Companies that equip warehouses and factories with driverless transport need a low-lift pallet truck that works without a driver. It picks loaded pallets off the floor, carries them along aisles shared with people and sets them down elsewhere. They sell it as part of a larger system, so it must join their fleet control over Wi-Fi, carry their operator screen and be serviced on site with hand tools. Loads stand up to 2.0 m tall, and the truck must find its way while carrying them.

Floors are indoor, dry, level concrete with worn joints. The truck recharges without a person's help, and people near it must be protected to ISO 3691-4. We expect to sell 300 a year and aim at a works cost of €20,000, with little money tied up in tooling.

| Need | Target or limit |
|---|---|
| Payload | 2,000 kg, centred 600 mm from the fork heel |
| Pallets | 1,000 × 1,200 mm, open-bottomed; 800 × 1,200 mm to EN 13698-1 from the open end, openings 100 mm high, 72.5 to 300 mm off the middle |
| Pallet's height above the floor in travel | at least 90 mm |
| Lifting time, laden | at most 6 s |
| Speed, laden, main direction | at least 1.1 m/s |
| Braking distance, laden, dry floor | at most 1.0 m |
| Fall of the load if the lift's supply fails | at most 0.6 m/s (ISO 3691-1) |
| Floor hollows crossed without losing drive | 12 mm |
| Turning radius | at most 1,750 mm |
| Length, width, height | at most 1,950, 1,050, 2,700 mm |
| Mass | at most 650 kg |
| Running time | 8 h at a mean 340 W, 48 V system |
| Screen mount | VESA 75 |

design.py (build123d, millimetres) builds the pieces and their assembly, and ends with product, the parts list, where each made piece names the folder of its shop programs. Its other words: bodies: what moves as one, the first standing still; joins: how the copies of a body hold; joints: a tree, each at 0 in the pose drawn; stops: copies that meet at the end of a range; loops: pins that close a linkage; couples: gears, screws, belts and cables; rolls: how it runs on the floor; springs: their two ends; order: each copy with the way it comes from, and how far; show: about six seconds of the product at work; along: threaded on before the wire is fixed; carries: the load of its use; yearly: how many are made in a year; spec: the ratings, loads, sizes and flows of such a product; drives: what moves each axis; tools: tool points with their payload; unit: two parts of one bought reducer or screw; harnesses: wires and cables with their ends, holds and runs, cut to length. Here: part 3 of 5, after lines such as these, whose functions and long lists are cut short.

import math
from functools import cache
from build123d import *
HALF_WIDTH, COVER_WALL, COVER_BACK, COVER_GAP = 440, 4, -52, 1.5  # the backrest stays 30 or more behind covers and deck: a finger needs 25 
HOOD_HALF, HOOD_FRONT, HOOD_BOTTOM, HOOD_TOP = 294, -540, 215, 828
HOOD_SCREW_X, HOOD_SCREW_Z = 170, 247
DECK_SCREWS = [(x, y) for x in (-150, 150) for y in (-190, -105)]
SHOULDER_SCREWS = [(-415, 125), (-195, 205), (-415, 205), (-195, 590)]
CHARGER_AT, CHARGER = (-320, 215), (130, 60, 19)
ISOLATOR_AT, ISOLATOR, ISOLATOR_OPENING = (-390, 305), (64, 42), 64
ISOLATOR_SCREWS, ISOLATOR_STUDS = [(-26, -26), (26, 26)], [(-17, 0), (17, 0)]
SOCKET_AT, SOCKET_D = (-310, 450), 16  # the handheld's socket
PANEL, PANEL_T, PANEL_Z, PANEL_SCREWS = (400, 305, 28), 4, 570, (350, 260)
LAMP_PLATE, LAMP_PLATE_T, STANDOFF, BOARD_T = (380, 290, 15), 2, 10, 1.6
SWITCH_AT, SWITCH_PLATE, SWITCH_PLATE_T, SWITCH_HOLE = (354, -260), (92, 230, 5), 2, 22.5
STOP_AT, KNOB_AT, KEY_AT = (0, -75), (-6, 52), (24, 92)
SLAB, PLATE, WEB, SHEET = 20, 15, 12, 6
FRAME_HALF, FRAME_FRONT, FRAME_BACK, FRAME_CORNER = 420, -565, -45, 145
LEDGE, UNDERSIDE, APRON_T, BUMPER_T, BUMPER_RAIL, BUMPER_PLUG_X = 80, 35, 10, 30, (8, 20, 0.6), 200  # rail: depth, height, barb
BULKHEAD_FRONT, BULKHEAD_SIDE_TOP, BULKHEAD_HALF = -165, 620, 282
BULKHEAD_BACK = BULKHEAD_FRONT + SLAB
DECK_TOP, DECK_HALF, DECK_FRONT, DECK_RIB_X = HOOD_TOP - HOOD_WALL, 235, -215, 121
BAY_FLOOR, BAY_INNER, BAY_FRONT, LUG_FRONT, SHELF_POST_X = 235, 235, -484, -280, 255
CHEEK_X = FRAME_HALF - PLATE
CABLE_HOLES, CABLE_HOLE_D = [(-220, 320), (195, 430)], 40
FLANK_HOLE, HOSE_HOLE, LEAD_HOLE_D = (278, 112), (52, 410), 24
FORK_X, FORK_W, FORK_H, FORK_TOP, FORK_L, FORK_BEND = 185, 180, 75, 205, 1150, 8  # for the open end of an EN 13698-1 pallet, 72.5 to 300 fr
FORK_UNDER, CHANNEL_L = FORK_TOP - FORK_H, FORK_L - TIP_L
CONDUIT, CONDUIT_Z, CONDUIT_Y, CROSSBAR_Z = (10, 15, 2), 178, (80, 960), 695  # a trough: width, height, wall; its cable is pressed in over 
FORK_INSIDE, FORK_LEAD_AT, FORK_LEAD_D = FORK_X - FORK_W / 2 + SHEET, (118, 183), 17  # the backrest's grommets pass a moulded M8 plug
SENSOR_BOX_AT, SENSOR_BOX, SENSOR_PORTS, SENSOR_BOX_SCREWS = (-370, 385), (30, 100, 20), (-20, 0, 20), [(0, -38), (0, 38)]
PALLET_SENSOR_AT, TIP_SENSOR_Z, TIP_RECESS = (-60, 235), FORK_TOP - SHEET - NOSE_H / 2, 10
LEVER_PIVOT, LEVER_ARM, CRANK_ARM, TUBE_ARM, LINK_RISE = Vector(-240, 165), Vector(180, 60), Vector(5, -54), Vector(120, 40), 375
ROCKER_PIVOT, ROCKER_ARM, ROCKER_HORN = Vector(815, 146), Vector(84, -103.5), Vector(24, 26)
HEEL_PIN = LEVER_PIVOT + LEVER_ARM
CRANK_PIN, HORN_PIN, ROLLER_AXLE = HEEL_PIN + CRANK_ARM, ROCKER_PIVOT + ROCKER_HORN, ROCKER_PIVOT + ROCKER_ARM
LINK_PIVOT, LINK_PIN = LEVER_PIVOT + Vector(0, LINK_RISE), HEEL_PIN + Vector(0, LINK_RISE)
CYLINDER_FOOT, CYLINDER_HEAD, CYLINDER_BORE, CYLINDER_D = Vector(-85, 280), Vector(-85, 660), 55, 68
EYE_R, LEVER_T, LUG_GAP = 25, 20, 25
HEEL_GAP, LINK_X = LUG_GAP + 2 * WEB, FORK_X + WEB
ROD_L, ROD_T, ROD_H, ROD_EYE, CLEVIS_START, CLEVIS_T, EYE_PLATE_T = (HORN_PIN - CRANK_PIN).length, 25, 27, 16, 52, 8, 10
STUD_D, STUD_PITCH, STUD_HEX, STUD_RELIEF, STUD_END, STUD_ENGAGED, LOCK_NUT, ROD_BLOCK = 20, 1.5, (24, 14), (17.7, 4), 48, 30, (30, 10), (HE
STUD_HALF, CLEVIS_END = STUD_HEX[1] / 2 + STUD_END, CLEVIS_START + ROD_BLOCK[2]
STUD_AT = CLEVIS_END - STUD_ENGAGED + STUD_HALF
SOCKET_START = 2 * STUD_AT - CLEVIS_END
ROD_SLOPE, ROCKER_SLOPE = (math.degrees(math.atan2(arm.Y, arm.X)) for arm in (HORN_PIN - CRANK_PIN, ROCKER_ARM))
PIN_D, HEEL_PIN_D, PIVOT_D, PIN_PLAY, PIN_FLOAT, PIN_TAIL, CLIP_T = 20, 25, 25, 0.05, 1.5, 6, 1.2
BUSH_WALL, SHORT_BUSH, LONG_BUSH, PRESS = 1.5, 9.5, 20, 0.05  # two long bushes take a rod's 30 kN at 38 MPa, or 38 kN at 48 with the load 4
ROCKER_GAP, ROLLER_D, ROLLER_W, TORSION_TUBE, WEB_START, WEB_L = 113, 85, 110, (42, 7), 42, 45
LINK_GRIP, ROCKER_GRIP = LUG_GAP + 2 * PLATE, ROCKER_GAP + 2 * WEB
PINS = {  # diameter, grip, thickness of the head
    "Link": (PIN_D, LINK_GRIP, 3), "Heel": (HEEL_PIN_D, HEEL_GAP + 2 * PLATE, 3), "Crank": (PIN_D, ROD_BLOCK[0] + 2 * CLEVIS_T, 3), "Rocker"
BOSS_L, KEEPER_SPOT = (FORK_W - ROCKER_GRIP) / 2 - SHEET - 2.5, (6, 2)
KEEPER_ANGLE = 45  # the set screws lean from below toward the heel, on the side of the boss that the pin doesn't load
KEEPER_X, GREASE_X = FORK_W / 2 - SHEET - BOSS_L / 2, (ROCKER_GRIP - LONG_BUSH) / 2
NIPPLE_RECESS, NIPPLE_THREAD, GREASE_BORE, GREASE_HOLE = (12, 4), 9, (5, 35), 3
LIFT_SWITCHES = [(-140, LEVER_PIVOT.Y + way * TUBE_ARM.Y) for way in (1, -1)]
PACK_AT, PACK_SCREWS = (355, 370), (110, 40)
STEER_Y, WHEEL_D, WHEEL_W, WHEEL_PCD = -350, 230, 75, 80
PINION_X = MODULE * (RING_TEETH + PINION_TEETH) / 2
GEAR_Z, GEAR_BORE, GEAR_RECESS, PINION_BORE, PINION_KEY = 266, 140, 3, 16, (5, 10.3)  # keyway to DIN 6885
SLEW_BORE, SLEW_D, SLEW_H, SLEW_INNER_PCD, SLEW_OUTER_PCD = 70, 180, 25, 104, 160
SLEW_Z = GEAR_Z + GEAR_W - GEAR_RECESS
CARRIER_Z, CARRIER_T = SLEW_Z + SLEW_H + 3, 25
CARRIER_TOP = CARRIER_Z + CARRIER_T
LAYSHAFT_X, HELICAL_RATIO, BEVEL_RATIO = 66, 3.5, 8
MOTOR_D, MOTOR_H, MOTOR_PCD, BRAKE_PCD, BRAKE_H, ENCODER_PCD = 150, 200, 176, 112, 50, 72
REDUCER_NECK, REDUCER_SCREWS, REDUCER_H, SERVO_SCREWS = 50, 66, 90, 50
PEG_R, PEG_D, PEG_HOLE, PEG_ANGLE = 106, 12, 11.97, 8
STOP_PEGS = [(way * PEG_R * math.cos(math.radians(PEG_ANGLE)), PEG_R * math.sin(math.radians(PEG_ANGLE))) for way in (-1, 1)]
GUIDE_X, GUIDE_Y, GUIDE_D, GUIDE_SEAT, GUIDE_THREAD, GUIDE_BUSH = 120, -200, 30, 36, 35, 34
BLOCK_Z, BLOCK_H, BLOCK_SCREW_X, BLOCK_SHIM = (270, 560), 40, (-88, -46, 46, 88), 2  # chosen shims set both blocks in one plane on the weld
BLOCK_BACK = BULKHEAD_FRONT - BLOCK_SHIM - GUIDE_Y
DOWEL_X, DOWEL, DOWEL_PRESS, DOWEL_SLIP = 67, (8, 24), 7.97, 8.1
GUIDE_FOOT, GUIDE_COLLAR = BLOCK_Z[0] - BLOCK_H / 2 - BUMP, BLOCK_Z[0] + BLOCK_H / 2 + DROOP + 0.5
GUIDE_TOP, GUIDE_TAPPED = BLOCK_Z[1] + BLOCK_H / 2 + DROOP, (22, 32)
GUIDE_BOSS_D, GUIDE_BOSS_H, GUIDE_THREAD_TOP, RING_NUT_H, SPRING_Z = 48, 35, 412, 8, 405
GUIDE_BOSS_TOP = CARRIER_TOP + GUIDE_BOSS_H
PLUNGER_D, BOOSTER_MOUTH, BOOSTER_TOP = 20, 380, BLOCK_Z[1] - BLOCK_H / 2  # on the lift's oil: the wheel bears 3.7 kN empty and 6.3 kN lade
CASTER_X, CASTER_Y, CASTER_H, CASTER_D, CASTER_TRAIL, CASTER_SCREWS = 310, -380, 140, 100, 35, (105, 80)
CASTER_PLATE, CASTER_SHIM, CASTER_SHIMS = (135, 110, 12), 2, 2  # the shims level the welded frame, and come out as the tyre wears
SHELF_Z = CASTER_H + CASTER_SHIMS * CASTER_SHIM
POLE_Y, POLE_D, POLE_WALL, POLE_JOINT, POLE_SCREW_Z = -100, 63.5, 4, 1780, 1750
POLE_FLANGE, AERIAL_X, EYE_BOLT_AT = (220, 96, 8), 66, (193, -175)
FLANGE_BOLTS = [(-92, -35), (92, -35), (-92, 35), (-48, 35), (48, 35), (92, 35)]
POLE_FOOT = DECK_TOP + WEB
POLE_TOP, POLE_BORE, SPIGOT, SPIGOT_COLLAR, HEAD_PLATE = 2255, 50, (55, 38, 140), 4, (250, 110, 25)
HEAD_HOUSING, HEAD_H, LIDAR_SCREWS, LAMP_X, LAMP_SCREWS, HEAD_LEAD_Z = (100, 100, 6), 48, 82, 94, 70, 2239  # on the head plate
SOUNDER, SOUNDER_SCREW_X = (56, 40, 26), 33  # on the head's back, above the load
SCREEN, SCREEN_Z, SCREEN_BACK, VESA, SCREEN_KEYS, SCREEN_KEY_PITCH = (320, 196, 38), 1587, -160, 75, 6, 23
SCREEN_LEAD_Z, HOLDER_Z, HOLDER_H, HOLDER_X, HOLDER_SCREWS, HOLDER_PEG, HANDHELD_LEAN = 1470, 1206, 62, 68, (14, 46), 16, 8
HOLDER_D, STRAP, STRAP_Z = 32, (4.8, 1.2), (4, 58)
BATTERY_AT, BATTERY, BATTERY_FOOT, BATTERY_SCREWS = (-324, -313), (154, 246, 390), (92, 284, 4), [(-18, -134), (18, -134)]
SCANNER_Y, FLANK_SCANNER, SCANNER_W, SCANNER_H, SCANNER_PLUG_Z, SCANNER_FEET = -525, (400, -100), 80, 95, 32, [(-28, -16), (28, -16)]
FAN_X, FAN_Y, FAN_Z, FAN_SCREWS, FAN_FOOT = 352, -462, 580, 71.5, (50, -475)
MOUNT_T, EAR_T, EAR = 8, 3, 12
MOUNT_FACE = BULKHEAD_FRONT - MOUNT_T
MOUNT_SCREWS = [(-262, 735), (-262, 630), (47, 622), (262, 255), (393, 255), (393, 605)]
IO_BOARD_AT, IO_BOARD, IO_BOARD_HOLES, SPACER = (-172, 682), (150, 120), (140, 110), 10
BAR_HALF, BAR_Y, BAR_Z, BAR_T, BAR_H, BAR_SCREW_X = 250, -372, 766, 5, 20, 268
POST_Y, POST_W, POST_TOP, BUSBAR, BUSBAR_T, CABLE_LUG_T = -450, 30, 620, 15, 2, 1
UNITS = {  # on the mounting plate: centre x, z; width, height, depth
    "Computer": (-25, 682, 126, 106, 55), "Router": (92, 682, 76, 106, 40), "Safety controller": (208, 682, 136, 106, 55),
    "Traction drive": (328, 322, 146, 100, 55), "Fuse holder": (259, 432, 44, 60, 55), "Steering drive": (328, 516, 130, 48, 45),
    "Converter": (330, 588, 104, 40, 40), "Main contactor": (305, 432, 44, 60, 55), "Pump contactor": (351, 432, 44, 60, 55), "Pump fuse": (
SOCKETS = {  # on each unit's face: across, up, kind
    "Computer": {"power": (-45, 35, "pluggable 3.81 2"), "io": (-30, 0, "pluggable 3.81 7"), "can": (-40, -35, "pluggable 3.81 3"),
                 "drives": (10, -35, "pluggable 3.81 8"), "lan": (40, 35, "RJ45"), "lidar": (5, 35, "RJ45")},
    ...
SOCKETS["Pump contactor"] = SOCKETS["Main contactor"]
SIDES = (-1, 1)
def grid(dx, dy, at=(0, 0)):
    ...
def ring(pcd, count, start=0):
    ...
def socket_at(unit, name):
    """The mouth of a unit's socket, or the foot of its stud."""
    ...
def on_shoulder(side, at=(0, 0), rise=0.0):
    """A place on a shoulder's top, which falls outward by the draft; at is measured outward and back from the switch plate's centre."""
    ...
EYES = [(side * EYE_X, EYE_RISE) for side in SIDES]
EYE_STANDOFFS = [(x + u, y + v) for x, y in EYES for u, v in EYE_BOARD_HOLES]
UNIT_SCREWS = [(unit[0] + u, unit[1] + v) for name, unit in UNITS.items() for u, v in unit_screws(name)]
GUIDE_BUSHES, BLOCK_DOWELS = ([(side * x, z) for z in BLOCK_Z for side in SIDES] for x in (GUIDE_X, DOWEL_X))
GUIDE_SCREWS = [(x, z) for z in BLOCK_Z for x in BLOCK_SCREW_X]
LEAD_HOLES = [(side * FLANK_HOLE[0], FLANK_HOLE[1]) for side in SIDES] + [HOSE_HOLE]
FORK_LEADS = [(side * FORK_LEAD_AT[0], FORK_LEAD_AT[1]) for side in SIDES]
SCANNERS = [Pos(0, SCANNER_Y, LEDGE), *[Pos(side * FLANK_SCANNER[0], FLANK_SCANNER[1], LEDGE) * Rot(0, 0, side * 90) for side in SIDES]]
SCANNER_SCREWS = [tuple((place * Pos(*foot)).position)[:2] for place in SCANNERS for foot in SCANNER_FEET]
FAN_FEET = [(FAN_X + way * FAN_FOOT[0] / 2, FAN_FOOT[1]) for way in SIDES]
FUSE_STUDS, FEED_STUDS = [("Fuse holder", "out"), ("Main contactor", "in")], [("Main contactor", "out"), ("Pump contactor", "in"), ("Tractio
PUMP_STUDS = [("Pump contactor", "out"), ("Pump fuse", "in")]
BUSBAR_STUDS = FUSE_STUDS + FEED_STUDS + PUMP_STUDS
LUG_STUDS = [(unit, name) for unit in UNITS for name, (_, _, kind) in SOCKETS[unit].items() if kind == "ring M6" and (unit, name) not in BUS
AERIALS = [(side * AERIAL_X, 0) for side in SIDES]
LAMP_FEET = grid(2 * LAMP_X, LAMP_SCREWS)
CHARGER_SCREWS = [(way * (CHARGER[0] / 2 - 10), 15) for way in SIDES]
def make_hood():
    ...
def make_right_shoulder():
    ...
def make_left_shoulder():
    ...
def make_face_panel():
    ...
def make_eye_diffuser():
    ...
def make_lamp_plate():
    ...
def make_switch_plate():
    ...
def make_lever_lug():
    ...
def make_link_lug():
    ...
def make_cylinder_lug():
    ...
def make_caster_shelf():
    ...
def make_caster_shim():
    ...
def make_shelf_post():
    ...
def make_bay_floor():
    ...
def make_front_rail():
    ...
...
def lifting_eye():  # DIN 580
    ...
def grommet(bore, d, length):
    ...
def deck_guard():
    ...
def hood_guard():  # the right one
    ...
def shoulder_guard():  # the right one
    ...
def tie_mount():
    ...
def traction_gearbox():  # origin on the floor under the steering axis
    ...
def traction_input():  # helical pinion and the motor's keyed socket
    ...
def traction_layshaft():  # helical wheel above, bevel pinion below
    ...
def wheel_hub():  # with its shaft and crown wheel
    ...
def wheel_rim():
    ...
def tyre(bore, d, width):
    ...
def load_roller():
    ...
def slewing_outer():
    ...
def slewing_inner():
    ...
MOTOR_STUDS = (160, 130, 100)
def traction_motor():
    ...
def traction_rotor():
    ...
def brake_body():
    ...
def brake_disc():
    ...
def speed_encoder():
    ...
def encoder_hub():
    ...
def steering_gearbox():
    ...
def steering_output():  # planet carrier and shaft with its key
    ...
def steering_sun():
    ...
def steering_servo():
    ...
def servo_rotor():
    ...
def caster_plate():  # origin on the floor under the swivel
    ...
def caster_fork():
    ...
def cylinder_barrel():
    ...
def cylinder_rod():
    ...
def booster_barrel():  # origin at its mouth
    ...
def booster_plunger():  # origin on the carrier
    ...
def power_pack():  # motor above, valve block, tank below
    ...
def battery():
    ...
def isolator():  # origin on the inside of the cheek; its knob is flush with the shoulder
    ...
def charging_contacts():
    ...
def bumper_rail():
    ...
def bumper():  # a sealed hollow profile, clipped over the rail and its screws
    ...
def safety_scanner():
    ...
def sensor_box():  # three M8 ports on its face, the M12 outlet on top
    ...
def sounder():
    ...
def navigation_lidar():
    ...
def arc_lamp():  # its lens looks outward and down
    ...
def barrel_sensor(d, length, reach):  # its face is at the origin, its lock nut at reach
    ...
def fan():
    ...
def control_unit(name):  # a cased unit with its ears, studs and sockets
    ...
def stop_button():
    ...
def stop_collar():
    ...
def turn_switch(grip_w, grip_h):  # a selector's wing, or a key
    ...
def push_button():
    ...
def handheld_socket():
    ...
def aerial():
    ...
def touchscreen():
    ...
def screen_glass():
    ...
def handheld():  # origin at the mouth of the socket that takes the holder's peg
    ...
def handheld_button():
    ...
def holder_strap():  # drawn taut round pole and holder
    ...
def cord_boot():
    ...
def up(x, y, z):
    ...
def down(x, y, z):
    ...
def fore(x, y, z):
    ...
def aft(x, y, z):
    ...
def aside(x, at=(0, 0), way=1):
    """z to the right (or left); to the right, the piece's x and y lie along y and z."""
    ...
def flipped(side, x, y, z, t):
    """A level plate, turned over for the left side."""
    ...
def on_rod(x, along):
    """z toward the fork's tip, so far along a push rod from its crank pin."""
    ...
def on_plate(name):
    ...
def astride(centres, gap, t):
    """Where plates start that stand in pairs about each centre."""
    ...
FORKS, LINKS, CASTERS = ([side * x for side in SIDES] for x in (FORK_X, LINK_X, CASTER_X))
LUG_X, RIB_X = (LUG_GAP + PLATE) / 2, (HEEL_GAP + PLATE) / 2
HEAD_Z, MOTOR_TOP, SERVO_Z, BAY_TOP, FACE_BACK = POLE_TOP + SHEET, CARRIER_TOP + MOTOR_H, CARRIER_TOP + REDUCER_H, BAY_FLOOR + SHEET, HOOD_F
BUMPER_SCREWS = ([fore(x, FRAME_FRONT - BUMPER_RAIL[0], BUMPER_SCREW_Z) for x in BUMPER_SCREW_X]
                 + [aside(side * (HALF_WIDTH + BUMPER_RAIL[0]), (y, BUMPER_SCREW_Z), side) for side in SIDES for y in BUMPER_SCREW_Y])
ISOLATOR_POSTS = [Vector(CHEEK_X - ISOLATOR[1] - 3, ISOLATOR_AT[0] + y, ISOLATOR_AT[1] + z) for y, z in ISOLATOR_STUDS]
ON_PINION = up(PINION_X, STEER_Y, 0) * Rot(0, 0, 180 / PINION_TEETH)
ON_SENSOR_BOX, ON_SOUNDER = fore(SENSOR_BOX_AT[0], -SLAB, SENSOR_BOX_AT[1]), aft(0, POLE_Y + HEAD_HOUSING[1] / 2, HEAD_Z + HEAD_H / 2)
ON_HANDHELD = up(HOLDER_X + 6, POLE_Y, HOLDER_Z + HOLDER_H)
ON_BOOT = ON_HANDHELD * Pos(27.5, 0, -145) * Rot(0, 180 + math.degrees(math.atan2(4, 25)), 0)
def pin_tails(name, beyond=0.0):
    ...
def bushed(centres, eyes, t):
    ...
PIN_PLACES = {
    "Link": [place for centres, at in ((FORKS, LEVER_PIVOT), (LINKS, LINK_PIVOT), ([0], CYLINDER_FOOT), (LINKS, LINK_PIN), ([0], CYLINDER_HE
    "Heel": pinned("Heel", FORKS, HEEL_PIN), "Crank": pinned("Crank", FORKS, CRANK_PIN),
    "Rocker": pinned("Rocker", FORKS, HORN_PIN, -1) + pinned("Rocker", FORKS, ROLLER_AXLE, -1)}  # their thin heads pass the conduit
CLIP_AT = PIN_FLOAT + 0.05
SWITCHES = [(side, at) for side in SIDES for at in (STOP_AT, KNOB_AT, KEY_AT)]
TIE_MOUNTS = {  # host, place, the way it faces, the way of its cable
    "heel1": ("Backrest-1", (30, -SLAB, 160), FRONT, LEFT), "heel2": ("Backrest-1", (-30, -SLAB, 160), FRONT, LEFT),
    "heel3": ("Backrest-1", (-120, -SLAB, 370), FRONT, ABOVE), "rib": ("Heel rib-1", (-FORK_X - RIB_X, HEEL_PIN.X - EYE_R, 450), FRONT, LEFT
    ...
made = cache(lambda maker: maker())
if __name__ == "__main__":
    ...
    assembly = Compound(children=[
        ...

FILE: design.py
        *[aside(x) * made(make_lever_lug) for x in astride(FORKS, LUG_GAP, PLATE)],  # Lever lug
        *[aside(x, LINK_PIVOT) * made(make_link_lug) for x in astride(LINKS, LUG_GAP, PLATE)],  # Link lug
        *[aside(x, CYLINDER_FOOT) * made(make_cylinder_lug) for x in astride([0], LUG_GAP, PLATE)],  # Cylinder lug
        *[flipped(side, CASTER_X, CASTER_Y, SHELF_Z, PLATE) * made(make_caster_shelf) for side in SIDES],  # Caster shelf
        *[fore(side * SHELF_POST_X, BAY_FRONT + WEB, 0) * made(make_shelf_post) for side in SIDES],  # Shelf post
        *[flipped(side, 0, 0, BAY_FLOOR, SHEET) * made(make_bay_floor) for side in SIDES],  # Bay floor
        up(0, 0, HOOD_SCREW_Z) * make_front_rail(),  # Front rail-1
        *[aside(x) * made(make_cable_post) for x in astride([0], 2 * (BAY_INNER - SHEET), SHEET)],  # Cable post
        up(BATTERY_AT[0], BULKHEAD_FRONT, BAY_TOP + BATTERY_FOOT[2] + 1) * make_battery_keeper(),  # Battery keeper-1
        fore(0, 0, 0) * make_backrest(),  # Backrest-1
        *[up(x, 0, FORK_TOP) * made(make_fork) for x in FORKS],  # Fork
        *[up(x, CHANNEL_L, FORK_TOP - SHEET) * made(make_tip_plate) for x in FORKS],  # Tip plate
        *[up(x, CHANNEL_L, TIP_SENSOR_Z) * made(make_tip_guard) for x in FORKS],  # Tip guard
        *[fore(x, FORK_L - SHEET, TIP_SENSOR_Z) * made(make_sensor_plate) for x in FORKS],  # Sensor plate
        *[aside(x + way * (FORK_W / 2 - SHEET), ROCKER_PIVOT, -way) * Rot(0, 0, way * KEEPER_ANGLE) * made(make_pivot_boss) for x in FORKS for way in SIDES],  # Pivot boss
        *[up(side * FORK_INSIDE, sum(CONDUIT_Y) / 2, CONDUIT_Z) * Rot(90, 90 - 90 * side, 0) * made(make_conduit) for side in SIDES],  # Conduit
        *[aside(side * (FORK_X + RIB_X) - PLATE / 2) * made(make_heel_rib) for side in SIDES],  # Heel rib
        *[aside(side * (FORK_X - RIB_X) - PLATE / 2) * made(make_inner_rib) for side in SIDES],  # Inner rib
        *[aside(side * (LINK_X - LUG_X) - PLATE / 2, LINK_PIN) * made(make_backrest_lug) for side in SIDES],  # Backrest lug
        *[aside(x) * made(make_head_rib) for x in astride([0], LUG_GAP, PLATE)],  # Head rib
        up(0, 0, CROSSBAR_Z) * make_crossbar(),  # Crossbar-1
        *[aside(x) * made(make_heel_gusset) for x in astride(FORKS, FORK_W - SHEET, WEB)],  # Heel gusset
        *[aside(x - LEVER_T / 2, LEVER_PIVOT) * made(make_lift_lever) for x in FORKS],  # Lift lever
        *[aside(x, HEEL_PIN) * made(make_lever_doubler) for x in astride(FORKS, LEVER_T, WEB)],  # Lever doubler
        aside(LEVER_T / 2 - FORK_X, LEVER_PIVOT + TUBE_ARM) * make_torsion_tube(),  # Torsion tube-1
        *[aside(x - LEVER_T / 2, LINK_PIVOT) * made(make_upper_link) for x in LINKS],  # Upper link
        *[aside(x - ROD_T / 2, CRANK_PIN) * Rot(0, 0, ROD_SLOPE) * made(make_push_rod) for x in FORKS],  # Push rod
        *[on_rod(x, SOCKET_START) * made(make_rod_socket) for x in FORKS],  # Rod socket
        *[on_rod(x, STUD_AT) * made(make_adjusting_stud) for x in FORKS],  # Adjusting stud
        *[on_rod(x, SOCKET_START - LOCK_NUT[1]) * thin_nut(STUD_D, *LOCK_NUT) for x in FORKS],  # Left-hand lock nut
        *[on_rod(x, CLEVIS_END) * thin_nut(STUD_D, *LOCK_NUT) for x in FORKS],  # Lock nut
        *[on_rod(x, CLEVIS_START) * made(make_clevis_block) for x in FORKS],  # Clevis block
        *[aside(x, CRANK_PIN) * Rot(0, 0, ROD_SLOPE) * made(make_clevis_plate) for x in astride(FORKS, ROD_BLOCK[0], CLEVIS_T)],  # Clevis plate
        *[aside(x, HORN_PIN) * Rot(0, 0, ROD_SLOPE) * made(make_eye_plate) for x in astride(FORKS, ROD_T, EYE_PLATE_T)],  # Eye plate
        *[aside(x, ROCKER_PIVOT) * made(make_rocker_arm) for x in astride(FORKS, ROCKER_GAP, WEB)],  # Rocker arm
        *[up(x, ROCKER_PIVOT.X, ROCKER_PIVOT.Y) * Rot(ROCKER_SLOPE, 0, 0) * Pos(0, WEB_START + WEB_L / 2, -SLAB / 2) * made(make_rocker_web) for x in FORKS],  # Rocker web
        *[aside(x, ROCKER_PIVOT) * made(make_horn_plate) for n in (2, 4) for x in astride(FORKS, ROCKER_GAP - n * PLATE, PLATE)],  # Horn plate
        *[place * made(make_link_pin) for place in PIN_PLACES["Link"]],  # Link pin
        *[place * made(make_heel_pin) for place in PIN_PLACES["Heel"]],  # Heel pin
        *[place * made(make_crank_pin) for place in PIN_PLACES["Crank"]],  # Crank pin
        *[place * made(make_rocker_pin) for place in PIN_PLACES["Rocker"]],  # Rocker pin
        *[aside(x, ROCKER_PIVOT) * Rot(0, 0, -KEEPER_ANGLE) * made(make_pivot_pin) for x in FORKS],  # Pivot pin
        *[place * shim() for place in pin_tails("Link")],  # Link shim
        *[place * shim(HEEL_PIN_D) for place in pin_tails("Heel")],  # Heel shim
        *[place * shim() for place in pin_tails("Crank")],  # Crank shim
        *[place * shim() for place in pin_tails("Rocker")],  # Rocker shim
        *[place * circlip() for place in pin_tails("Link", CLIP_AT)],  # Link circlip
        *[place * circlip(HEEL_PIN_D) for place in pin_tails("Heel", CLIP_AT)],  # Heel circlip
        *[place * circlip() for place in pin_tails("Crank", CLIP_AT)],  # Crank circlip
        *[place * circlip() for place in pin_tails("Rocker", CLIP_AT)],  # Rocker circlip
        *[up(x + way * KEEPER_X, ROCKER_PIVOT.X, ROCKER_PIVOT.Y) * Rot(-KEEPER_ANGLE, 0, 0) * down(0, 0, -PIVOT_D / 2 + KEEPER_SPOT[1] - 8) * set_screw() for x in FORKS for way in SIDES],  # Pivot screw
        *[aside(x + way * (FORK_W / 2 - NIPPLE_RECESS[1]), ROCKER_PIVOT, way) * grease_nipple() for x in FORKS for way in SIDES],  # Grease nipple
        *[place * flanged_bush(SHORT_BUSH) for place in bushed(FORKS, [LEVER_PIVOT], LEVER_T)],  # Lever bush
        *[place * flanged_bush(LONG_BUSH, HEEL_PIN_D) for place in bushed(FORKS, [HEEL_PIN], LEVER_T + 2 * WEB)],  # Heel bush
        *[place * flanged_bush(LONG_BUSH) for place in bushed(FORKS, [CRANK_PIN], LEVER_T + 2 * WEB)],  # Crank bush
        *[place * flanged_bush(SHORT_BUSH) for place in bushed(LINKS, (LINK_PIVOT, LINK_PIN), LEVER_T)],  # Link bush
        *[place * flanged_bush(LONG_BUSH) for place in bushed(FORKS, [HORN_PIN], ROD_T + 2 * EYE_PLATE_T)],  # Rod bush
        *[place * flanged_bush(LONG_BUSH, PIVOT_D, 0.05) for place in bushed(FORKS, [ROCKER_PIVOT], ROCKER_GRIP)],  # Rocker bush
        *[aside(x, ROLLER_AXLE) * load_roller() for x in FORKS],  # Load roller
        *[place * washer(28.6, 47, 14) for place in bushed(FORKS, [ROLLER_AXLE], ROLLER_W - 28)],  # Roller bearing outer
        *[place * washer(20, 28.6, 14) for place in bushed(FORKS, [ROLLER_AXLE], ROLLER_W - 28)],  # Roller bearing inner
        *[place * shim() for place in bushed(FORKS, [ROLLER_AXLE], ROLLER_W)],  # Roller shim

        up(0, CYLINDER_FOOT.X, CYLINDER_FOOT.Y) * cylinder_barrel(),  # Cylinder barrel-1
        up(0, CYLINDER_HEAD.X, CYLINDER_HEAD.Y) * cylinder_rod(),  # Cylinder rod-1
        up(PACK_AT[0], BULKHEAD_BACK, PACK_AT[1]) * power_pack(),  # Power pack-1
        *[aft(x, BULKHEAD_BACK + 12, z) * cap_screw(8, 25) for x, z in grid(*PACK_SCREWS, PACK_AT)],  # Pack screw
        up(0, STEER_Y, 0) * traction_gearbox(),  # Traction gearbox-1
        up(0, STEER_Y, GEAR_Z) * traction_input(),  # Traction input-1
        up(LAYSHAFT_X, STEER_Y, 0) * traction_layshaft(),  # Traction layshaft-1
        aside(0, (STEER_Y, WHEEL_D / 2)) * wheel_hub(),  # Wheel hub-1
        aside(0, (STEER_Y, WHEEL_D / 2)) * wheel_rim(),  # Wheel rim-1
        aside(0, (STEER_Y, WHEEL_D / 2)) * tyre(184, WHEEL_D, WHEEL_W),  # Drive tyre-1
        *[aside(0, (STEER_Y, WHEEL_D / 2)) * down(u, v, -14) * cap_screw(10, 30) for u, v in ring(WHEEL_PCD, 5)],  # Wheel bolt
        up(0, STEER_Y, GEAR_Z) * make_ring_gear(),  # Ring gear-1
        up(0, STEER_Y - PEG_R, GEAR_Z + 1) * dowel(PEG_D, 40),  # Steering peg-1
        *[up(x, STEER_Y + y, CARRIER_TOP - 41) * dowel(PEG_D, 40) for x, y in STOP_PEGS],  # Stop peg
        up(0, STEER_Y, SLEW_Z) * slewing_outer(),  # Slewing bearing outer-1
        up(0, STEER_Y, SLEW_Z) * slewing_inner(),  # Slewing bearing inner-1
        *[up(x, STEER_Y + y, SLEW_Z + SLEW_H - 9) * cap_screw(8, 50) for x, y in ring(SLEW_OUTER_PCD, 8)],  # Gear bolt
        up(0, STEER_Y, CARRIER_Z) * make_carrier(),  # Carrier-1
        *[up(side * GUIDE_X, GUIDE_Y, CARRIER_TOP) * made(make_guide_boss) for side in SIDES],  # Guide boss
        *[up(x, STEER_Y + y, CARRIER_TOP - 9) * cap_screw(8, 30) for x, y in ring(SLEW_INNER_PCD, 8)],  # Carrier bolt
        up(0, STEER_Y, CARRIER_TOP) * traction_motor(),  # Traction motor-1
        up(0, STEER_Y, CARRIER_TOP) * traction_rotor(),  # Traction rotor-1
        *[up(x, STEER_Y + y, CARRIER_TOP + 12) * cap_screw(8, 25) for x, y in ring(MOTOR_PCD, 6)],  # Motor bolt
        up(0, STEER_Y, MOTOR_TOP) * brake_body(),  # Brake-1
        up(0, STEER_Y, MOTOR_TOP) * brake_disc(),  # Brake disc-1
        *[up(x, STEER_Y + y, MOTOR_TOP + BRAKE_H) * cap_screw(6, 60) for x, y in ring(BRAKE_PCD, 3)],  # Brake screw
        up(0, STEER_Y, MOTOR_TOP + BRAKE_H) * speed_encoder(),  # Speed encoder-1
        up(0, STEER_Y, MOTOR_TOP + BRAKE_H) * encoder_hub(),  # Encoder hub-1
        *[up(x, STEER_Y + y, MOTOR_TOP + BRAKE_H + 3) * cap_screw(4, 10) for x, y in ring(ENCODER_PCD, 2, 90)],  # Encoder screw
        up(PINION_X, STEER_Y, CARRIER_TOP) * steering_gearbox(),  # Steering gearbox-1
        ON_PINION * up(0, 0, CARRIER_TOP) * steering_output(),  # Steering output-1
        ON_PINION * up(0, 0, CARRIER_TOP) * steering_sun(),  # Steering sun-1
        *[up(x, y, CARRIER_TOP + 8) * cap_screw(6, 20) for x, y in grid(REDUCER_SCREWS, REDUCER_SCREWS, (PINION_X, STEER_Y))],  # Gearbox screw
        up(PINION_X, STEER_Y, SERVO_Z) * steering_servo(),  # Steering servo-1
        up(PINION_X, STEER_Y, SERVO_Z) * servo_rotor(),  # Servo rotor-1
        *[up(x, y, SERVO_Z + 4) * cap_screw(4, 12) for x, y in grid(SERVO_SCREWS, SERVO_SCREWS, (PINION_X, STEER_Y))],  # Servo screw
        ON_PINION * up(0, 0, GEAR_Z - 1) * make_pinion(),  # Pinion-1
        ON_PINION * down(0, 0, GEAR_Z - 1) * washer(6.4, 24, 2),  # Pinion washer-1
        ON_PINION * down(0, 0, GEAR_Z - 3) * cap_screw(6, 16),  # Pinion screw-1
        up(0, STEER_Y - PEG_R, GEAR_Z + 43) * barrel_sensor(12, 50, 32),  # Zero switch-1
        *[up(side * GUIDE_X, GUIDE_Y, GUIDE_FOOT) * made(make_guide_rod) for side in SIDES],  # Guide rod
        *[up(side * GUIDE_X, GUIDE_Y, z) * ring_nut() for z in (GUIDE_BOSS_TOP, SPRING_Z - 2 * RING_NUT_H, SPRING_Z - RING_NUT_H) for side in SIDES],  # Ring nut
        *[up(side * GUIDE_X, GUIDE_Y, SPRING_Z) * made(make_suspension_spring) for side in SIDES],  # Suspension spring
        *[up(0, GUIDE_Y, z) * made(make_guide_block) for z in BLOCK_Z],  # Guide block
        *[up(x, GUIDE_Y, z - 15) * washer(GUIDE_D + 0.05, GUIDE_BUSH + PRESS, 30) for x, z in GUIDE_BUSHES],  # Guide bush
        *[aft(x, GUIDE_Y + BLOCK_BACK - DOWEL[1] / 2, z) * dowel(*DOWEL) for x, z in BLOCK_DOWELS],  # Block dowel
        *[aft(x, GUIDE_Y + BLOCK_BACK, z) * made(make_block_shim) for x, z in BLOCK_DOWELS],  # Block shim
        *[aft(x, BULKHEAD_BACK, z) * cap_screw(10, 40) for x, z in GUIDE_SCREWS],  # Block bolt
        up(0, GUIDE_Y, BOOSTER_MOUTH) * booster_barrel(),  # Booster barrel-1
        up(0, GUIDE_Y, CARRIER_TOP) * booster_plunger(),  # Booster plunger-1
        up(0, GUIDE_Y, BOOSTER_TOP + BLOCK_H) * cap_screw(10, 55),  # Booster bolt-1
        *[down(side * GUIDE_X, GUIDE_Y, GUIDE_FOOT) * made(make_stop_washer) for side in SIDES],  # Stop washer
        *[up(side * GUIDE_X, GUIDE_Y, GUIDE_TOP) * made(make_stop_washer) for side in SIDES],  # Stop washer
        *[up(side * GUIDE_X, GUIDE_Y, GUIDE_TOP + SHEET) * cage_bolt() for side in SIDES],  # Cage bolt
        *[down(side * GUIDE_X, GUIDE_Y, GUIDE_FOOT - SHEET) * cap_screw(10, 20) for side in SIDES],  # Rod bolt
        *[up(x, CASTER_Y, CASTER_H + k * CASTER_SHIM) * made(make_caster_shim) for x in CASTERS for k in range(CASTER_SHIMS)],  # Caster shim
        *[up(x, CASTER_Y, 0) * caster_plate() for x in CASTERS],  # Caster plate
        *[up(x, CASTER_Y, 0) * caster_fork() for x in CASTERS],  # Caster fork
        *[aside(x, (CASTER_Y + CASTER_TRAIL, CASTER_D / 2)) * tyre(20.1, CASTER_D, 50) for x in CASTERS],  # Caster wheel
        *[down(u, v, CASTER_H - 7) * cap_screw(10, 25) for x in CASTERS for u, v in grid(*CASTER_SCREWS, (x, CASTER_Y))],  # Caster bolt
        up(0, 0, UNDERSIDE) * bumper(),  # Bumper-1
        up(0, 0, UNDERSIDE) * bumper_rail(),  # Bumper rail-1
        *[place * countersunk_screw() for place in BUMPER_SCREWS],  # Bumper screw
        SCANNERS[0] * safety_scanner(),  # Safety scanner-1
        *[place * safety_scanner() for place in SCANNERS[1:]],  # Flank scanner
        *[down(x, y, LEDGE - SLAB) * cap_screw(5, 30) for x, y in SCANNER_SCREWS],  # Scanner screw
        ON_SENSOR_BOX * sensor_box(),  # Sensor box-1
        *[ON_SENSOR_BOX * up(u, v, SENSOR_BOX[2] - 2) * cap_screw(4, 30) for u, v in SENSOR_BOX_SCREWS],  # Box screw
        *[fore(x, FORK_L - TIP_RECESS, TIP_SENSOR_Z) * barrel_sensor(18, 36, SHEET + WEB - TIP_RECESS) for x in FORKS],  # Tip sensor
        fore(PALLET_SENSOR_AT[0], -1, PALLET_SENSOR_AT[1]) * barrel_sensor(18, 36, SLAB - 1),  # Pallet sensor-1
        *[fore(x, BULKHEAD_BACK + 1, z) * barrel_sensor(12, 50, SLAB + 1) for x, z in LIFT_SWITCHES],  # Lift switch
        fore(0, BULKHEAD_FRONT, 0) * make_mounting_plate(),  # Mounting plate-1
        *[fore(x, MOUNT_FACE, z) * cap_screw(6, 20) for x, z in MOUNT_SCREWS],  # Plate screw
        on_plate("Computer") * control_unit("Computer"),  # Computer-1
        on_plate("Router") * control_unit("Router"),  # Router-1
        on_plate("Safety controller") * control_unit("Safety controller"),  # Safety controller-1
        on_plate("Traction drive") * control_unit("Traction drive"),  # Traction drive-1
        on_plate("Fuse holder") * control_unit("Fuse holder"),  # Fuse holder-1
        on_plate("Steering drive") * control_unit("Steering drive"),  # Steering drive-1
        on_plate("Converter") * control_unit("Converter"),  # Converter-1
        on_plate("Main contactor") * control_unit("Main contactor"),  # Main contactor-1
        on_plate("Pump contactor") * control_unit("Pump contactor"),  # Pump contactor-1
        on_plate("Pump fuse") * control_unit("Pump fuse"),  # Pump fuse-1
        *[fore(x, MOUNT_FACE - EAR_T, z) * cap_screw(4, 10) for x, z in UNIT_SCREWS],  # Unit screw
        *[fore(x, MOUNT_FACE, z) * board_spacer() for x, z in grid(*IO_BOARD_HOLES, IO_BOARD_AT)],  # Board spacer
        fore(IO_BOARD_AT[0], MOUNT_FACE - SPACER, IO_BOARD_AT[1]) * make_interface_board(),  # Interface board-1
        *[fore(x, MOUNT_FACE - SPACER - BOARD_T, z) * cap_screw(3, 6) for x, z in grid(*IO_BOARD_HOLES, IO_BOARD_AT)],  # Board screw
        *[fore(*socket_at(*studs[0])) * made(make_fuse_busbar) for studs in (FUSE_STUDS, PUMP_STUDS)],  # Fuse busbar
        fore(*socket_at(*FEED_STUDS[0])) * make_feed_busbar(),  # Feed busbar-1
        *[fore(*socket_at(*stud)) * Pos(0, 0, BUSBAR_T) * terminal_nut() for stud in BUSBAR_STUDS],  # Terminal nut
        *[fore(*socket_at(*stud)) * Pos(0, 0, CABLE_LUG_T) * terminal_nut() for stud in LUG_STUDS],  # Terminal nut
        *[fore(0, STEER_Y - 90 - CABLE_LUG_T, CARRIER_TOP + z) * terminal_nut() for z in MOTOR_STUDS],  # Terminal nut
        *[aside(at.X - CABLE_LUG_T, (at.Y, at.Z), -1) * terminal_nut() for at in ISOLATOR_POSTS],  # Terminal nut
        aside(CHEEK_X, ISOLATOR_AT) * isolator(),  # Battery isolator-1
        *[aside(FRAME_HALF, ISOLATOR_AT) * Pos(u, v) * cap_screw(6, 25) for u, v in ISOLATOR_SCREWS],  # Isolator screw
        *[fore(x, BULKHEAD_FRONT, z) * grommet(35, CABLE_HOLE_D, SLAB + 1) for x, z in CABLE_HOLES],  # Bulkhead grommet
        *[aft(x, BULKHEAD_BACK, z) * grommet(19, LEAD_HOLE_D, SLAB + 1) for x, z in LEAD_HOLES],  # Lead grommet
        *[fore(x, -SLAB, z) * grommet(13, FORK_LEAD_D, SLAB) for x, z in FORK_LEADS],  # Backrest grommet
        *[Plane(at, Vector(along).cross(Vector(out)), out).location * tie_mount() for _, at, out, along in TIE_MOUNTS.values()],  # Tie mount
        up(0, 0, BAR_Z) * make_cable_bar(),  # Cable bar-1
        *[fore(side * BAR_SCREW_X, BULKHEAD_FRONT - BAR_T, BAR_Z) * cap_screw(6, 16) for side in SIDES],  # Bar screw
        up(*BATTERY_AT, BAY_TOP) * battery(),  # Battery-1
        *[up(*BATTERY_AT, BAY_TOP + BATTERY_FOOT[2]) * Pos(x, y) * cap_screw(6, 10) for x, y in BATTERY_SCREWS],  # Battery screw
        aside(-FRAME_HALF, CHARGER_AT, -1) * charging_contacts(),  # Charging contacts-1
        *[aside(-FRAME_HALF, CHARGER_AT, -1) * up(u, v, CHARGER[2] - 9) * cap_screw(6, 20) for u, v in CHARGER_SCREWS],  # Contact screw
        *[up(side * FAN_X, FAN_Y, BAY_TOP) * made(make_fan_bracket) for side in SIDES],  # Fan bracket
        *[up(side * x, y, BAY_TOP + BAR_T) * cap_screw(4, 10) for side in SIDES for x, y in FAN_FEET],  # Bracket screw
        *[fore(side * FAN_X, FAN_Y, FAN_Z) * fan() for side in SIDES],  # Fan
        *[fore(x, FAN_Y - 25, z) * cap_screw(4, 30) for side in SIDES for x, z in grid(FAN_SCREWS, FAN_SCREWS, (side * FAN_X, FAN_Z))],  # Fan screw
        up(0, POLE_Y, DECK_TOP) * make_pole_flange(),  # Pole flange-1
        *[up(x, POLE_Y + y, POLE_FOOT) * washer(10.5, 20, 2) for x, y in FLANGE_BOLTS],  # Flange washer
        *[up(x, POLE_Y + y, POLE_FOOT + 2) * cap_screw(10, 30) for x, y in FLANGE_BOLTS],  # Flange bolt
        *[up(x, POLE_Y, POLE_FOOT) * aerial() for x, _ in AERIALS],  # Aerial
        up(0, POLE_Y, POLE_FOOT) * make_lower_pole(),  # Lower pole-1
        up(0, POLE_Y, POLE_JOINT + SPIGOT_COLLAR) * make_upper_pole(),  # Upper pole-1
        up(0, POLE_Y, POLE_SCREW_Z - SPIGOT[2] / 2) * make_pole_spigot(),  # Pole spigot-1
        *[up(0, POLE_Y, POLE_SCREW_Z) * Rot(0, 0, turn) * aside(POLE_D / 2) * button_screw(8, 12) for turn in range(0, 360, 90)],  # Pole screw
        up(0, POLE_Y, POLE_TOP) * make_head_plate(),  # Head plate-1
        up(0, POLE_Y, HEAD_Z) * make_head_housing(),  # Head housing-1
        up(0, POLE_Y, HEAD_Z + HEAD_H) * navigation_lidar(),  # Navigation lidar-1
        *[up(x, y, HEAD_Z + HEAD_H + SHEET) * cap_screw(4, 60) for x, y in grid(LIDAR_SCREWS, LIDAR_SCREWS, (0, POLE_Y))],  # Head screw
        *[up(side * LAMP_X, POLE_Y, HEAD_Z) * Rot(0, 0, 90 - 90 * side) * arc_lamp() for side in SIDES],  # Arc lamp
        *[up(x, POLE_Y + y, HEAD_Z + 4) * cap_screw(4, 10) for x, y in LAMP_FEET],  # Lamp screw
        ON_SOUNDER * sounder(),  # Warning sounder-1
        *[ON_SOUNDER * up(side * SOUNDER_SCREW_X, 0, EAR_T) * cap_screw(4, 10) for side in SIDES],  # Sounder screw
        *[up(0, POLE_Y, SCREEN_Z + way * 20 - SHEET / 2) * made(make_screen_saddle) for way in SIDES],  # Screen saddle
        fore(0, SCREEN_BACK + SHEET, SCREEN_Z) * make_screen_plate(),  # Screen plate-1
        fore(0, SCREEN_BACK, SCREEN_Z) * touchscreen(),  # Touchscreen-1
        fore(0, SCREEN_BACK - SCREEN[2] + 2, SCREEN_Z) * screen_glass(),  # Screen front-1
        *[aft(x, SCREEN_BACK + SHEET, z) * cap_screw(4, 12) for x, z in grid(VESA, VESA, (0, SCREEN_Z))],  # Screen screw
        aside(POLE_D / 2, (POLE_Y, SCREEN_LEAD_Z)) * grommet(15, 20, 7),  # Grommet-1
        aft(0, POLE_Y + POLE_D / 2, HEAD_LEAD_Z) * grommet(15, 20, 7),  # Grommet-2
        up(0, POLE_Y, HOLDER_Z) * make_handheld_holder(),  # Handheld holder-1
        *[aside(POLE_D / 2 + 6, (POLE_Y, HOLDER_Z + z)) * cap_screw(4, 10) for z in HOLDER_SCREWS],  # Holder screw
        *[up(0, POLE_Y, HOLDER_Z + z) * holder_strap() for z in STRAP_Z],  # Holder strap
        ON_HANDHELD * handheld(),  # Handheld-1
        ON_BOOT * cord_boot(),  # Cord boot-1
        ON_HANDHELD * Pos(89, 0, 42) * Rot(0, 90 + math.degrees(math.atan2(20, 104)), 0) * handheld_button(),  # Handheld button-1
        up(0, 0, 0) * make_left_shoulder(),  # Left shoulder-1
        up(0, 0, 0) * make_right_shoulder(),  # Right shoulder-1
        *[aside(side * HALF_WIDTH, at, side) * button_screw(6, 16) for side in SIDES for at in SHOULDER_SCREWS],  # Shoulder screw
        *[on_shoulder(side) * flipped(side, 0, 0, 0, SWITCH_PLATE_T) * made(make_switch_plate) for side in SIDES],  # Switch plate
        *[on_shoulder(side, STOP_AT, SWITCH_PLATE_T) * stop_collar() for side in SIDES],  # Stop collar
        *[on_shoulder(side, STOP_AT, SWITCH_PLATE_T) * stop_button() for side in SIDES],  # Emergency stop button
        *[on_shoulder(side, KNOB_AT, SWITCH_PLATE_T) * turn_switch(24, 22) for side in SIDES],  # Selector switch
        on_shoulder(-1, KEY_AT, SWITCH_PLATE_T) * push_button(),  # Reset button-1
        on_shoulder(1, KEY_AT, SWITCH_PLATE_T) * turn_switch(18, 48),  # Key switch-1
        *[on_shoulder(side, at, -COVER_WALL - 4) * thin_nut(22, 28, 4) for side, at in SWITCHES],  # Switch nut
        aside(HALF_WIDTH, SOCKET_AT) * handheld_socket(),  # Handheld socket-1
        aside(HALF_WIDTH - COVER_WALL, SOCKET_AT, -1) * thin_nut(SOCKET_D, 20, 3),  # Socket nut-1
        up(0, 0, 0) * make_hood(),  # Hood-1
        up(0, COVER_BACK, DECK_TOP) * deck_guard(),  # Deck finger guard-1
        up(0, COVER_BACK, 0) * mirror(hood_guard(), Plane.YZ),  # Left hood finger guard-1
        up(0, COVER_BACK, 0) * hood_guard(),  # Right hood finger guard-1
        up(0, COVER_BACK, 0) * mirror(shoulder_guard(), Plane.YZ),  # Left shoulder finger guard-1
        up(0, COVER_BACK, 0) * shoulder_guard(),  # Right shoulder finger guard-1
        *[fore(side * HOOD_SCREW_X, HOOD_FRONT, HOOD_SCREW_Z) * button_screw(6, 12) for side in SIDES],  # Hood screw
        *[up(x, y, HOOD_TOP) * button_screw(6, 12) for x, y in DECK_SCREWS],  # Hood screw
        *[up(side * EYE_BOLT_AT[0], EYE_BOLT_AT[1], DECK_TOP) * lifting_eye() for side in SIDES],  # Lifting eye
        fore(0, HOOD_FRONT, PANEL_Z) * make_face_panel(),  # Face panel-1
        *[fore(x, HOOD_FRONT, PANEL_Z + z) * made(make_eye_diffuser) for x, z in EYES],  # Eye diffuser
        *[fore(x, HOOD_FRONT - PANEL_T, PANEL_Z + z) * button_screw(6, 16) for x, z in grid(*PANEL_SCREWS)],  # Panel screw
        fore(0, FACE_BACK + LAMP_PLATE_T, PANEL_Z) * make_lamp_plate(),  # Lamp plate-1
        *[aft(x, FACE_BACK + LAMP_PLATE_T, PANEL_Z + z) * clinch_nut() for x, z in grid(*PANEL_SCREWS)],  # Clinch nut
        *[aft(x, FACE_BACK, PANEL_Z + z) * washer(3, 4.2, STANDOFF) for x, z in EYE_STANDOFFS],  # Standoff
        *[fore(x, FACE_BACK + STANDOFF + BOARD_T, PANEL_Z + z) * made(make_eye_board) for x, z in EYES],  # Eye board
        *[aft(x, FACE_BACK + STANDOFF + BOARD_T, PANEL_Z + z) * cap_screw(3, 6) for x, z in EYE_STANDOFFS],  # Eye board screw
    ])


# ---------------------------------------------------------------- product
def some(name, *numbers):
    return [f"{name}-{k}" for k in numbers]


def each(name, last, first=1):
    return some(name, *range(first, last + 1))


def single(*names):
    return [f"{name}-1" for name in names]


def pairs(*names):
    return [copy for name in names for copy in each(name, 2)]


def put(copies, way=None, travel=60):
    step = {"put": [copies] if isinstance(copies, str) else copies}
    return {**step, "from": way, "travel": travel} if way else step


def group(name, *steps):
    return {"group": name, "steps": list(steps)}


def shop_made(material, finish, *names, **words):
    return {name: {"folder": name.lower().replace(" ", "_"), "material": material, "finish": finish, **words} for name in names}


def bought(what, finish, grams, *threads, material="steel", **words):
    return {"bought": what, "finish": finish, "material": material, "grams": grams, **({"threads": list(threads)} if threads else {}), **words}


def thread(d, pitch, start, end, at=(0, 0), male=False):
    return {"male": male, "d": d, "pitch": pitch, "from": [*at, start], "to": [*at, end]}


def stud_threads(unit):
    depth = UNITS[unit][4]
    return [thread(6, 1, depth + 3, depth + 15, (u, v), male=True) for u, v, kind in SOCKETS[unit].values() if kind == "ring M6"]


def joined(how, copies, to):
    return [[copy, to, how] for copy in copies]


def mounts_on(*hosts):
    return [f"Tie mount-{k}" for k, mount in enumerate(TIE_MOUNTS.values(), 1) if mount[0] in hosts]


def pin_line(x, at):
    return {"at": [x, *tuple(at)[:2]], "axis": [1, 0, 0]}


def upright(x, y, z):
    return {"at": [x, y, z], "axis": [0, 0, 1]}


def hinge(name, on, moves, line, **words):
    return {"name": name, "type": "hinge", "on": on, "moves": moves, **line, **words}


HANDS = [(1, "left", -1), (2, "right", 1)]
S235, S355, DARK, BLACK, ZINC, WHITE = "mild steel S235", "structural steel S355", "#34353b paint", "#232326 paint", "zinc steel", "#eeeef0 plastic"
TRACTION_GEARBOX = "helical-bevel wheel gearbox 28:1, 450 N m, oil bath, with tapered roller bearings and lip seals"
TRACTION_MOTOR = "traction servo motor 48 V 1570 W, 5 N m at 3000 rpm, 15 N m peak, with encoder and Hall sensors"
STEERING_GEARBOX = "planetary gearbox 35:1, size 80, 110 N m, keyed shaft 16"
STEERING_SERVO = "servo motor 48 V 400 W, 1.27 N m at 3000 rpm, with absolute encoder"
BRAKE, SLEWING = "spring-applied brake 24 V 25 W, 16 N m", "sealed four-point slewing bearing 70 x 180 x 28"
CYLINDER = "single-acting hydraulic cylinder, bore 55, rod 32, stroke 125, 160 bar, with a restrictor in the feed port, end-of-stroke overflow and rod side open to the return, two ports G1/4"
ROLLER_BEARING = "sealed ball bearing 6204-2RS, 20 x 47 x 14, greased for life"
BOOSTER = "hydraulic plunger cylinder, plunger 20, stroke 40, 160 bar, port G1/4"
SPEED_ENCODER = "hollow-shaft safety encoder 24 V 1 W, sin/cos, PL d, bore 12 with keyway"
CASTER, WHEEL = "heavy swivel castor 100 x 50, polyurethane, 500 kg", "drive wheel 230 x 75, polyurethane on iron, 1120 kg"
TOUCHSCREEN, HANDHELD = "12 inch touchscreen, PoE 12 W, VESA 75", "handheld pendant 24 V with cord"
BUMPER = "pressure-sensitive safety edge 30 x 45, 8k2, EPDM, sealed, with M8 socket"
BUSHES = {"Lever": ("20x23x11", 13), "Link": ("20x23x11", 13), "Heel": ("25x28x21.5", 26), "Crank": ("20x23x21.5", 21), "Rod": ("20x23x21.5", 21)}
SCANNER = "safety laser scanner 24 V 6 W, type 3, PL d, 270 degrees, 80 x 80 x 95"
SCANNER_THREADS = [thread(5, 0.8, 0, 12, at) for at in SCANNER_FEET]
FINGER_GUARDS = {  # host, section, length
    "Deck": ("Deck-1", "D", 470), **{f"{hand} hood": ("Hood-1", "P", 140) for hand in ("Left", "Right")}, **{f"{hand} shoulder": (f"{hand} shoulder-1", "P", 670) for hand in ("Left", "Right")}}
CAP_SCREWS = {
    "M3x6": ["Board screw", "Eye board screw"], "M4x10": ["Encoder screw", "Bracket screw", "Lamp screw", "Holder screw", "Sounder screw"],
    "M4x12": ["Servo screw", "Screen screw"], "M4x30": ["Fan screw", "Box screw"], "M4x60": ["Head screw"], "M5x30": ["Scanner screw"], "M6x10": ["Battery screw"],
    "M6x16": ["Pinion screw", "Bar screw"], "M6x20": ["Gearbox screw", "Plate screw", "Contact screw"], "M6x25": ["Isolator screw"], "M6x60": ["Brake screw"],
    "M8x25": ["Pack screw", "Motor bolt"], "M8x30": ["Carrier bolt"], "M8x50": ["Gear bolt"],
    "M10x20": ["Rod bolt"], "M10x25": ["Caster bolt"], "M10x30": ["Wheel bolt"], "M10x40": ["Block bolt"], "M10x55": ["Booster bolt"]}

PIECES = {
    **shop_made(S235, DARK, "Base plate", "Apron", "Skirt", "Bulkhead", "Deck", "Deck rib", "Cheek", "Cover boss", "Lever lug", "Link lug", "Cylinder lug",
                "Caster shelf", "Shelf post", "Bay floor", "Shoulder rest", "Skirt lug", "Battery keeper", "Conduit", "Scanner guard"),
    **shop_made(S355, DARK, "Backrest", "Fork", "Tip plate", "Tip guard", "Sensor plate", "Pivot boss", "Heel rib", "Inner rib", "Backrest lug", "Head rib", "Crossbar", "Heel gusset",
                "Lift lever", "Lever doubler", "Torsion tube", "Upper link", "Push rod", "Eye plate", "Clevis plate",
                "Rocker arm", "Horn plate", "Rocker web", "Front rail", "Cable post"),
    **shop_made(S355, DARK, "Clevis block", "Rod socket", threads=[thread(STUD_D, STUD_PITCH, 0, ROD_BLOCK[2])]),
    **shop_made("alloy steel 42CrMo4", "blackened steel", "Adjusting stud",
                threads=[thread(STUD_D, STUD_PITCH, way * (STUD_HEX[1] / 2 + STUD_RELIEF[1]), way * STUD_HALF, male=True) for way in SIDES]),
    **shop_made(S235, BLACK, "Pole flange", "Lower pole", "Upper pole", "Pole spigot", "Head plate", "Head housing", "Screen saddle", "Screen plate"),
    **shop_made(S235, ZINC, "Stop washer", "Fan bracket", "Caster shim"),
    **shop_made(S355, ZINC, "Carrier", "Guide boss", "Guide block", "Cable bar"),
    **shop_made("alloy steel 42CrMo4", "blackened steel", "Link pin", "Heel pin", "Crank pin", "Rocker pin", "Pivot pin", "Ring gear", "Pinion", "Guide rod"),
    **shop_made("stainless steel 304", "stainless steel", "Block shim"),
    **shop_made("spring steel", "blackened steel", "Suspension spring"),
    **shop_made("ABS", WHITE, "Hood", "Left shoulder", "Right shoulder"),
    **shop_made("acrylic", "#17171a plastic", "Face panel"),
    **shop_made("acrylic", "#22f0b4 plastic", "Eye diffuser"),
    **shop_made("aluminium 5052-H32", "aluminium", "Lamp plate", "Mounting plate"),
    **shop_made("aluminium 5052-H32", BLACK, "Switch plate"),
    **shop_made("PA12", "#d9a032 plastic", "Handheld holder"),
    **shop_made("copper", "#b02a20 paint", "Fuse busbar", "Feed busbar"),  # insulated with epoxy, but for the contact faces
    **shop_made("FR4", "green plastic", "Eye board", "Interface board"),
    **{name: {"bought": f"ISO4762 {size}, thread lock"} for size, names in CAP_SCREWS.items() for name in names},
    **{f"{name} screw": bought(f"collared button head screw ISO 7380-2 M6x{length}, with locking patch", "stainless steel", 5, thread(6, 1, 0, -length, male=True))
       for name, length in (("Shoulder", 16), ("Hood", 12), ("Panel", 16))},
    **{f"{name} circlip": bought(f"circlip DIN 471 {d}x1.2", "blackened steel", 2, material="spring steel") for name, (d, _, _) in PINS.items()},
    **{f"{name} bush": bought(f"flanged plain bearing bush ISO 3547 {size}, PTFE-lined bronze", "bronze", grams, material="bronze") for name, (size, grams) in BUSHES.items()},
    # The pivot takes 31 kN, or 39 with the load 40 mm off centre: 39 MPa on its two bushes, and under 140 at their edges as the pin bends
    "Rocker bush": bought("flanged plain bearing bush ISO 3547 25x28x21.5, steel-backed acetal with grease pockets, 140 MPa", "steel", 22),
    "Grease nipple": bought("flush grease nipple DIN 3405 A M6", ZINC, 2, thread(6, 1, 0, -6, male=True)),
    "Lock nut": {"bought": "ISO4035 M20x1.5"},
    "Left-hand lock nut": bought("thin nut DIN 439 M20x1.5, left-hand", ZINC, 36, thread(STUD_D, STUD_PITCH, 0, LOCK_NUT[1])),
    "Cage bolt": {"bought": "ISO4017 M10x35, thread lock"},

    **{f"{name} finger guard": bought(f"self-adhesive hollow {section} profile 28 x 12, soft EPDM, {length} long", "black rubber", round(0.18 * length), material="rubber")
       for name, (_, section, length) in FINGER_GUARDS.items()},
    **{f"{name} peg": bought("hardened dowel pin ISO 8734 12x40", "steel", 35, material="bearing steel 100Cr6") for name in ("Steering", "Stop")},
    **{f"Roller bearing {name}": bought(ROLLER_BEARING, "steel", grams, material="bearing steel 100Cr6") for name, grams in (("inner", 35), ("outer", 75))},
    **{f"{name} switch": bought("inductive proximity switch M12x1, 4 mm range, 24 V, M8 socket, with lock nut", "chrome", 34, thread(12, 1, reach, 0, male=True)) for name, reach in (("Zero", 32), ("Lift", SLAB + 1))},
    **{f"{name} sensor": bought("photoelectric sensor M18x1, 24 V, M8 socket, with lock nut", "chrome", 45, thread(18, 1, reach, 0, male=True)) for name, reach in (("Tip", SHEET + WEB - TIP_RECESS), ("Pallet", SLAB - 1))},
    "Pole screw": bought("collared button head screw ISO 7380-2 M8x12, thread lock", "stainless steel", 9, thread(8, 1.25, 0, -12, male=True)),
    "Skirt screw": bought("collared button head screw ISO 7380-2 M6x16, black, with locking patch", "blackened steel", 5, thread(6, 1, 0, -16, male=True)),
    "Bumper screw": {"bought": "ISO10642 M6x16, thread lock"},
    "Flange bolt": {"bought": "ISO4762 M10x30, thread lock", "finish": ZINC},
    "Flange washer": {"bought": "ISO7089 M10", "finish": ZINC},
    "Block dowel": bought("hardened dowel pin ISO 8734 8x24", "steel", 9, material="bearing steel 100Cr6"),
    "Unit screw": {"bought": "ISO4762 M4x10, nylon patch"},  # liquid thread lock would crack polycarbonate housings
    "Pivot screw": {"bought": "ISO4026 M5x8, thread lock"},
    "Clinch nut": {"bought": "CLINCH M6"},
    "Standoff": {"bought": "STANDOFF M3x10"},
    "Board spacer": bought("hexagon spacer M3x10, male-female", "brass", 2, thread(3, 0.5, 0, -6, male=True), thread(3, 0.5, SPACER, SPACER - 7), material="brass"),
    **{f"{name} shim": bought("shim washer DIN 988 20x28, 0.5 to 2 thick as fitted", "steel", 3) for name in ("Link", "Crank", "Rocker", "Roller")},
    "Heel shim": bought("shim washer DIN 988 25x35, 0.5 to 2 thick as fitted", "steel", 4),
    "Pinion washer": bought("shaft end washer 6.4x24x2", ZINC, 7),
    "Ring nut": bought("self-locking slotted nut KM7 M35x1.5", "steel", 70, thread(GUIDE_THREAD, 1.5, 0, RING_NUT_H)),
    "Guide bush": bought("plain bearing bush ISO 3547 30x34x30, PTFE-lined bronze", "bronze", 48, material="bronze"),
    "Lifting eye": bought("lifting eye bolt DIN 580 M12", ZINC, 180, thread(12, 1.75, 0, -20, male=True)),  # 340 kg each, pulled straight up by a spreader
    "Grommet": bought("push-in rubber grommet 15 x 20", "black rubber", 2, material="rubber"),
    "Bulkhead grommet": bought("push-in rubber grommet 35 x 40", "black rubber", 9, material="rubber"),
    "Backrest grommet": bought("push-in rubber grommet 13 x 17", "black rubber", 3, material="rubber"),
    "Lead grommet": bought("push-in rubber grommet 19 x 24", "black rubber", 5, material="rubber"),
    "Tie mount": bought("adhesive cable tie mount 20 x 20", "black plastic", 1, material="PA6"),
    "Terminal nut": bought("terminal lock nut M6 with insulating cap", "black plastic", 4, thread(6, 1, 0, 11.8)),
    "Load roller": bought("load roller 85 x 110, Vulkollan polyurethane on steel, 1100 kg", "#b5482a plastic", 1600),
    "Cylinder barrel": bought(CYLINDER, BLACK, 3400),
    "Cylinder rod": bought(CYLINDER, "chrome", 1700),
    "Booster barrel": bought(BOOSTER, BLACK, 900, thread(10, 1.5, BOOSTER_TOP - BOOSTER_MOUTH, BOOSTER_TOP - BOOSTER_MOUTH - 20)),
    "Booster plunger": bought(BOOSTER, "chrome", 400, thread(10, 1.5, 0, -16, male=True)),
    "Power pack": bought("hydraulic power pack 48 V 1200 W with thermal switch, gear pump 3.6 L/min, 1 L tank, relief valve 120 bar, check, flow and 24 V lowering valves, two outlets and a return port", "#55585e paint", 9500),
    "Traction gearbox": bought(TRACTION_GEARBOX, "#55585e paint", 12500, *[thread(8, 1.25, GEAR_Z, GEAR_Z - 18, at) for at in ring(SLEW_OUTER_PCD, 8)], material="cast iron"),
    "Traction input": bought(TRACTION_GEARBOX, "steel", 400),
    "Traction layshaft": bought(TRACTION_GEARBOX, "steel", 850),
    "Wheel hub": bought(TRACTION_GEARBOX, "steel", 3000, *[thread(10, 1.5, 0, 17.8, at) for at in ring(WHEEL_PCD, 5)]),
    "Wheel rim": bought(WHEEL, "#55585e paint", 5200, material="cast iron"),
    "Drive tyre": bought(WHEEL, "#b5482a plastic", 1350, material="polyurethane"),
    "Slewing bearing outer": bought(SLEWING, "steel", 2200),
    "Slewing bearing inner": bought(SLEWING, "steel", 1800, *[thread(8, 1.25, SLEW_H + 3, 3, at) for at in ring(SLEW_INNER_PCD, 8)]),
    "Traction motor": bought(TRACTION_MOTOR, BLACK, 12000, *[thread(6, 1, MOTOR_H, MOTOR_H - 14, at) for at in ring(BRAKE_PCD, 3)],
                             *[{"male": True, "d": 6, "pitch": 1, "from": [0, -90, z], "to": [0, -102, z]} for z in MOTOR_STUDS]),
    "Traction rotor": bought(TRACTION_MOTOR, "steel", 4800),
    "Brake": bought(BRAKE, ZINC, 2900, *[thread(4, 0.7, BRAKE_H, BRAKE_H - 10, at) for at in ring(ENCODER_PCD, 2, 90)]),
    "Brake disc": bought(BRAKE, "steel", 300),
    "Speed encoder": bought(SPEED_ENCODER, "aluminium", 220, material="aluminium"),
    "Encoder hub": bought(SPEED_ENCODER, "steel", 70),
    "Steering gearbox": bought(STEERING_GEARBOX, "aluminium", 2300, *[thread(4, 0.7, REDUCER_H, REDUCER_H - 10, at) for at in grid(SERVO_SCREWS, SERVO_SCREWS)]),
    "Steering output": bought(STEERING_GEARBOX, "steel", 700, thread(6, 1, GEAR_Z - 0.5 - CARRIER_TOP, GEAR_Z + 15.5 - CARRIER_TOP)),
    "Steering sun": bought(STEERING_GEARBOX, "steel", 150),
    "Steering servo": bought(STEERING_SERVO, BLACK, 1000),
    "Servo rotor": bought(STEERING_SERVO, "steel", 450),
    "Caster plate": bought(CASTER, ZINC, 1000),
    "Caster fork": bought(CASTER, ZINC, 1200),
    "Caster wheel": bought(CASTER, "#b5482a plastic", 1400),
    "Bumper": bought(BUMPER, "#3c3c40 plastic", 1300, material="rubber"),
    "Bumper rail": bought("aluminium mounting rail 20 x 8 for a safety edge, bent and drilled to order", "aluminium", 780, material="aluminium"),
    "Safety scanner": bought(f"{SCANNER}, Ethernet, sockets at its sides", BLACK, 800, *SCANNER_THREADS, material="aluminium"),
    "Flank scanner": bought(f"{SCANNER}, socket at its back", BLACK, 800, *SCANNER_THREADS, material="aluminium"),
    "Sensor box": bought("passive sensor distribution box, three M8 sockets to one M12 5-pin plug, IP67", "black plastic", 75, material="PBT"),
    "Warning sounder": bought("electronic warning horn 24 V 3 W, 100 dB(A) at 1 m, IP65, M8 socket", "black plastic", 70, material="PA6"),
    "Navigation lidar": bought("navigation lidar 24 V 10 W, 360 degrees, Ethernet", "#2c3440 paint", 800, material="aluminium"),
    "Arc lamp": bought("red LED arc warning lamp 24 V 6 W", BLACK, 280, material="aluminium"),
    "Computer": bought("fanless navigation computer 24 V 25 W with IMU, CAN and digital I/O", "aluminium", 900, material="aluminium"),
    "Router": bought("industrial Wi-Fi client and PoE switch 24 V 20 W", "#3a5a80 paint", 400, material="aluminium"),
    "Safety controller": bought("safety controller 24 V 5 W, PL d, with speed monitor and short-circuit-proof outputs", "#e0c020 plastic", 550, material="PC"),
    "Traction drive": bought("motor controller 48 V, 40 A, 120 A peak, CAN, two-channel STO, 24 V logic, precharge inlet and fused outlet", BLACK, 1300, *stud_threads("Traction drive"), material="aluminium"),
    "Steering drive": bought("servo controller 48 V, 12 A, 36 A peak, CAN, two-channel STO, 24 V logic, fused inlet", BLACK, 400, material="aluminium"),
    "Converter": bought("DC-DC converter 48 V to 24 V 200 W, fused inlet, remote on", "aluminium", 350, material="aluminium"),
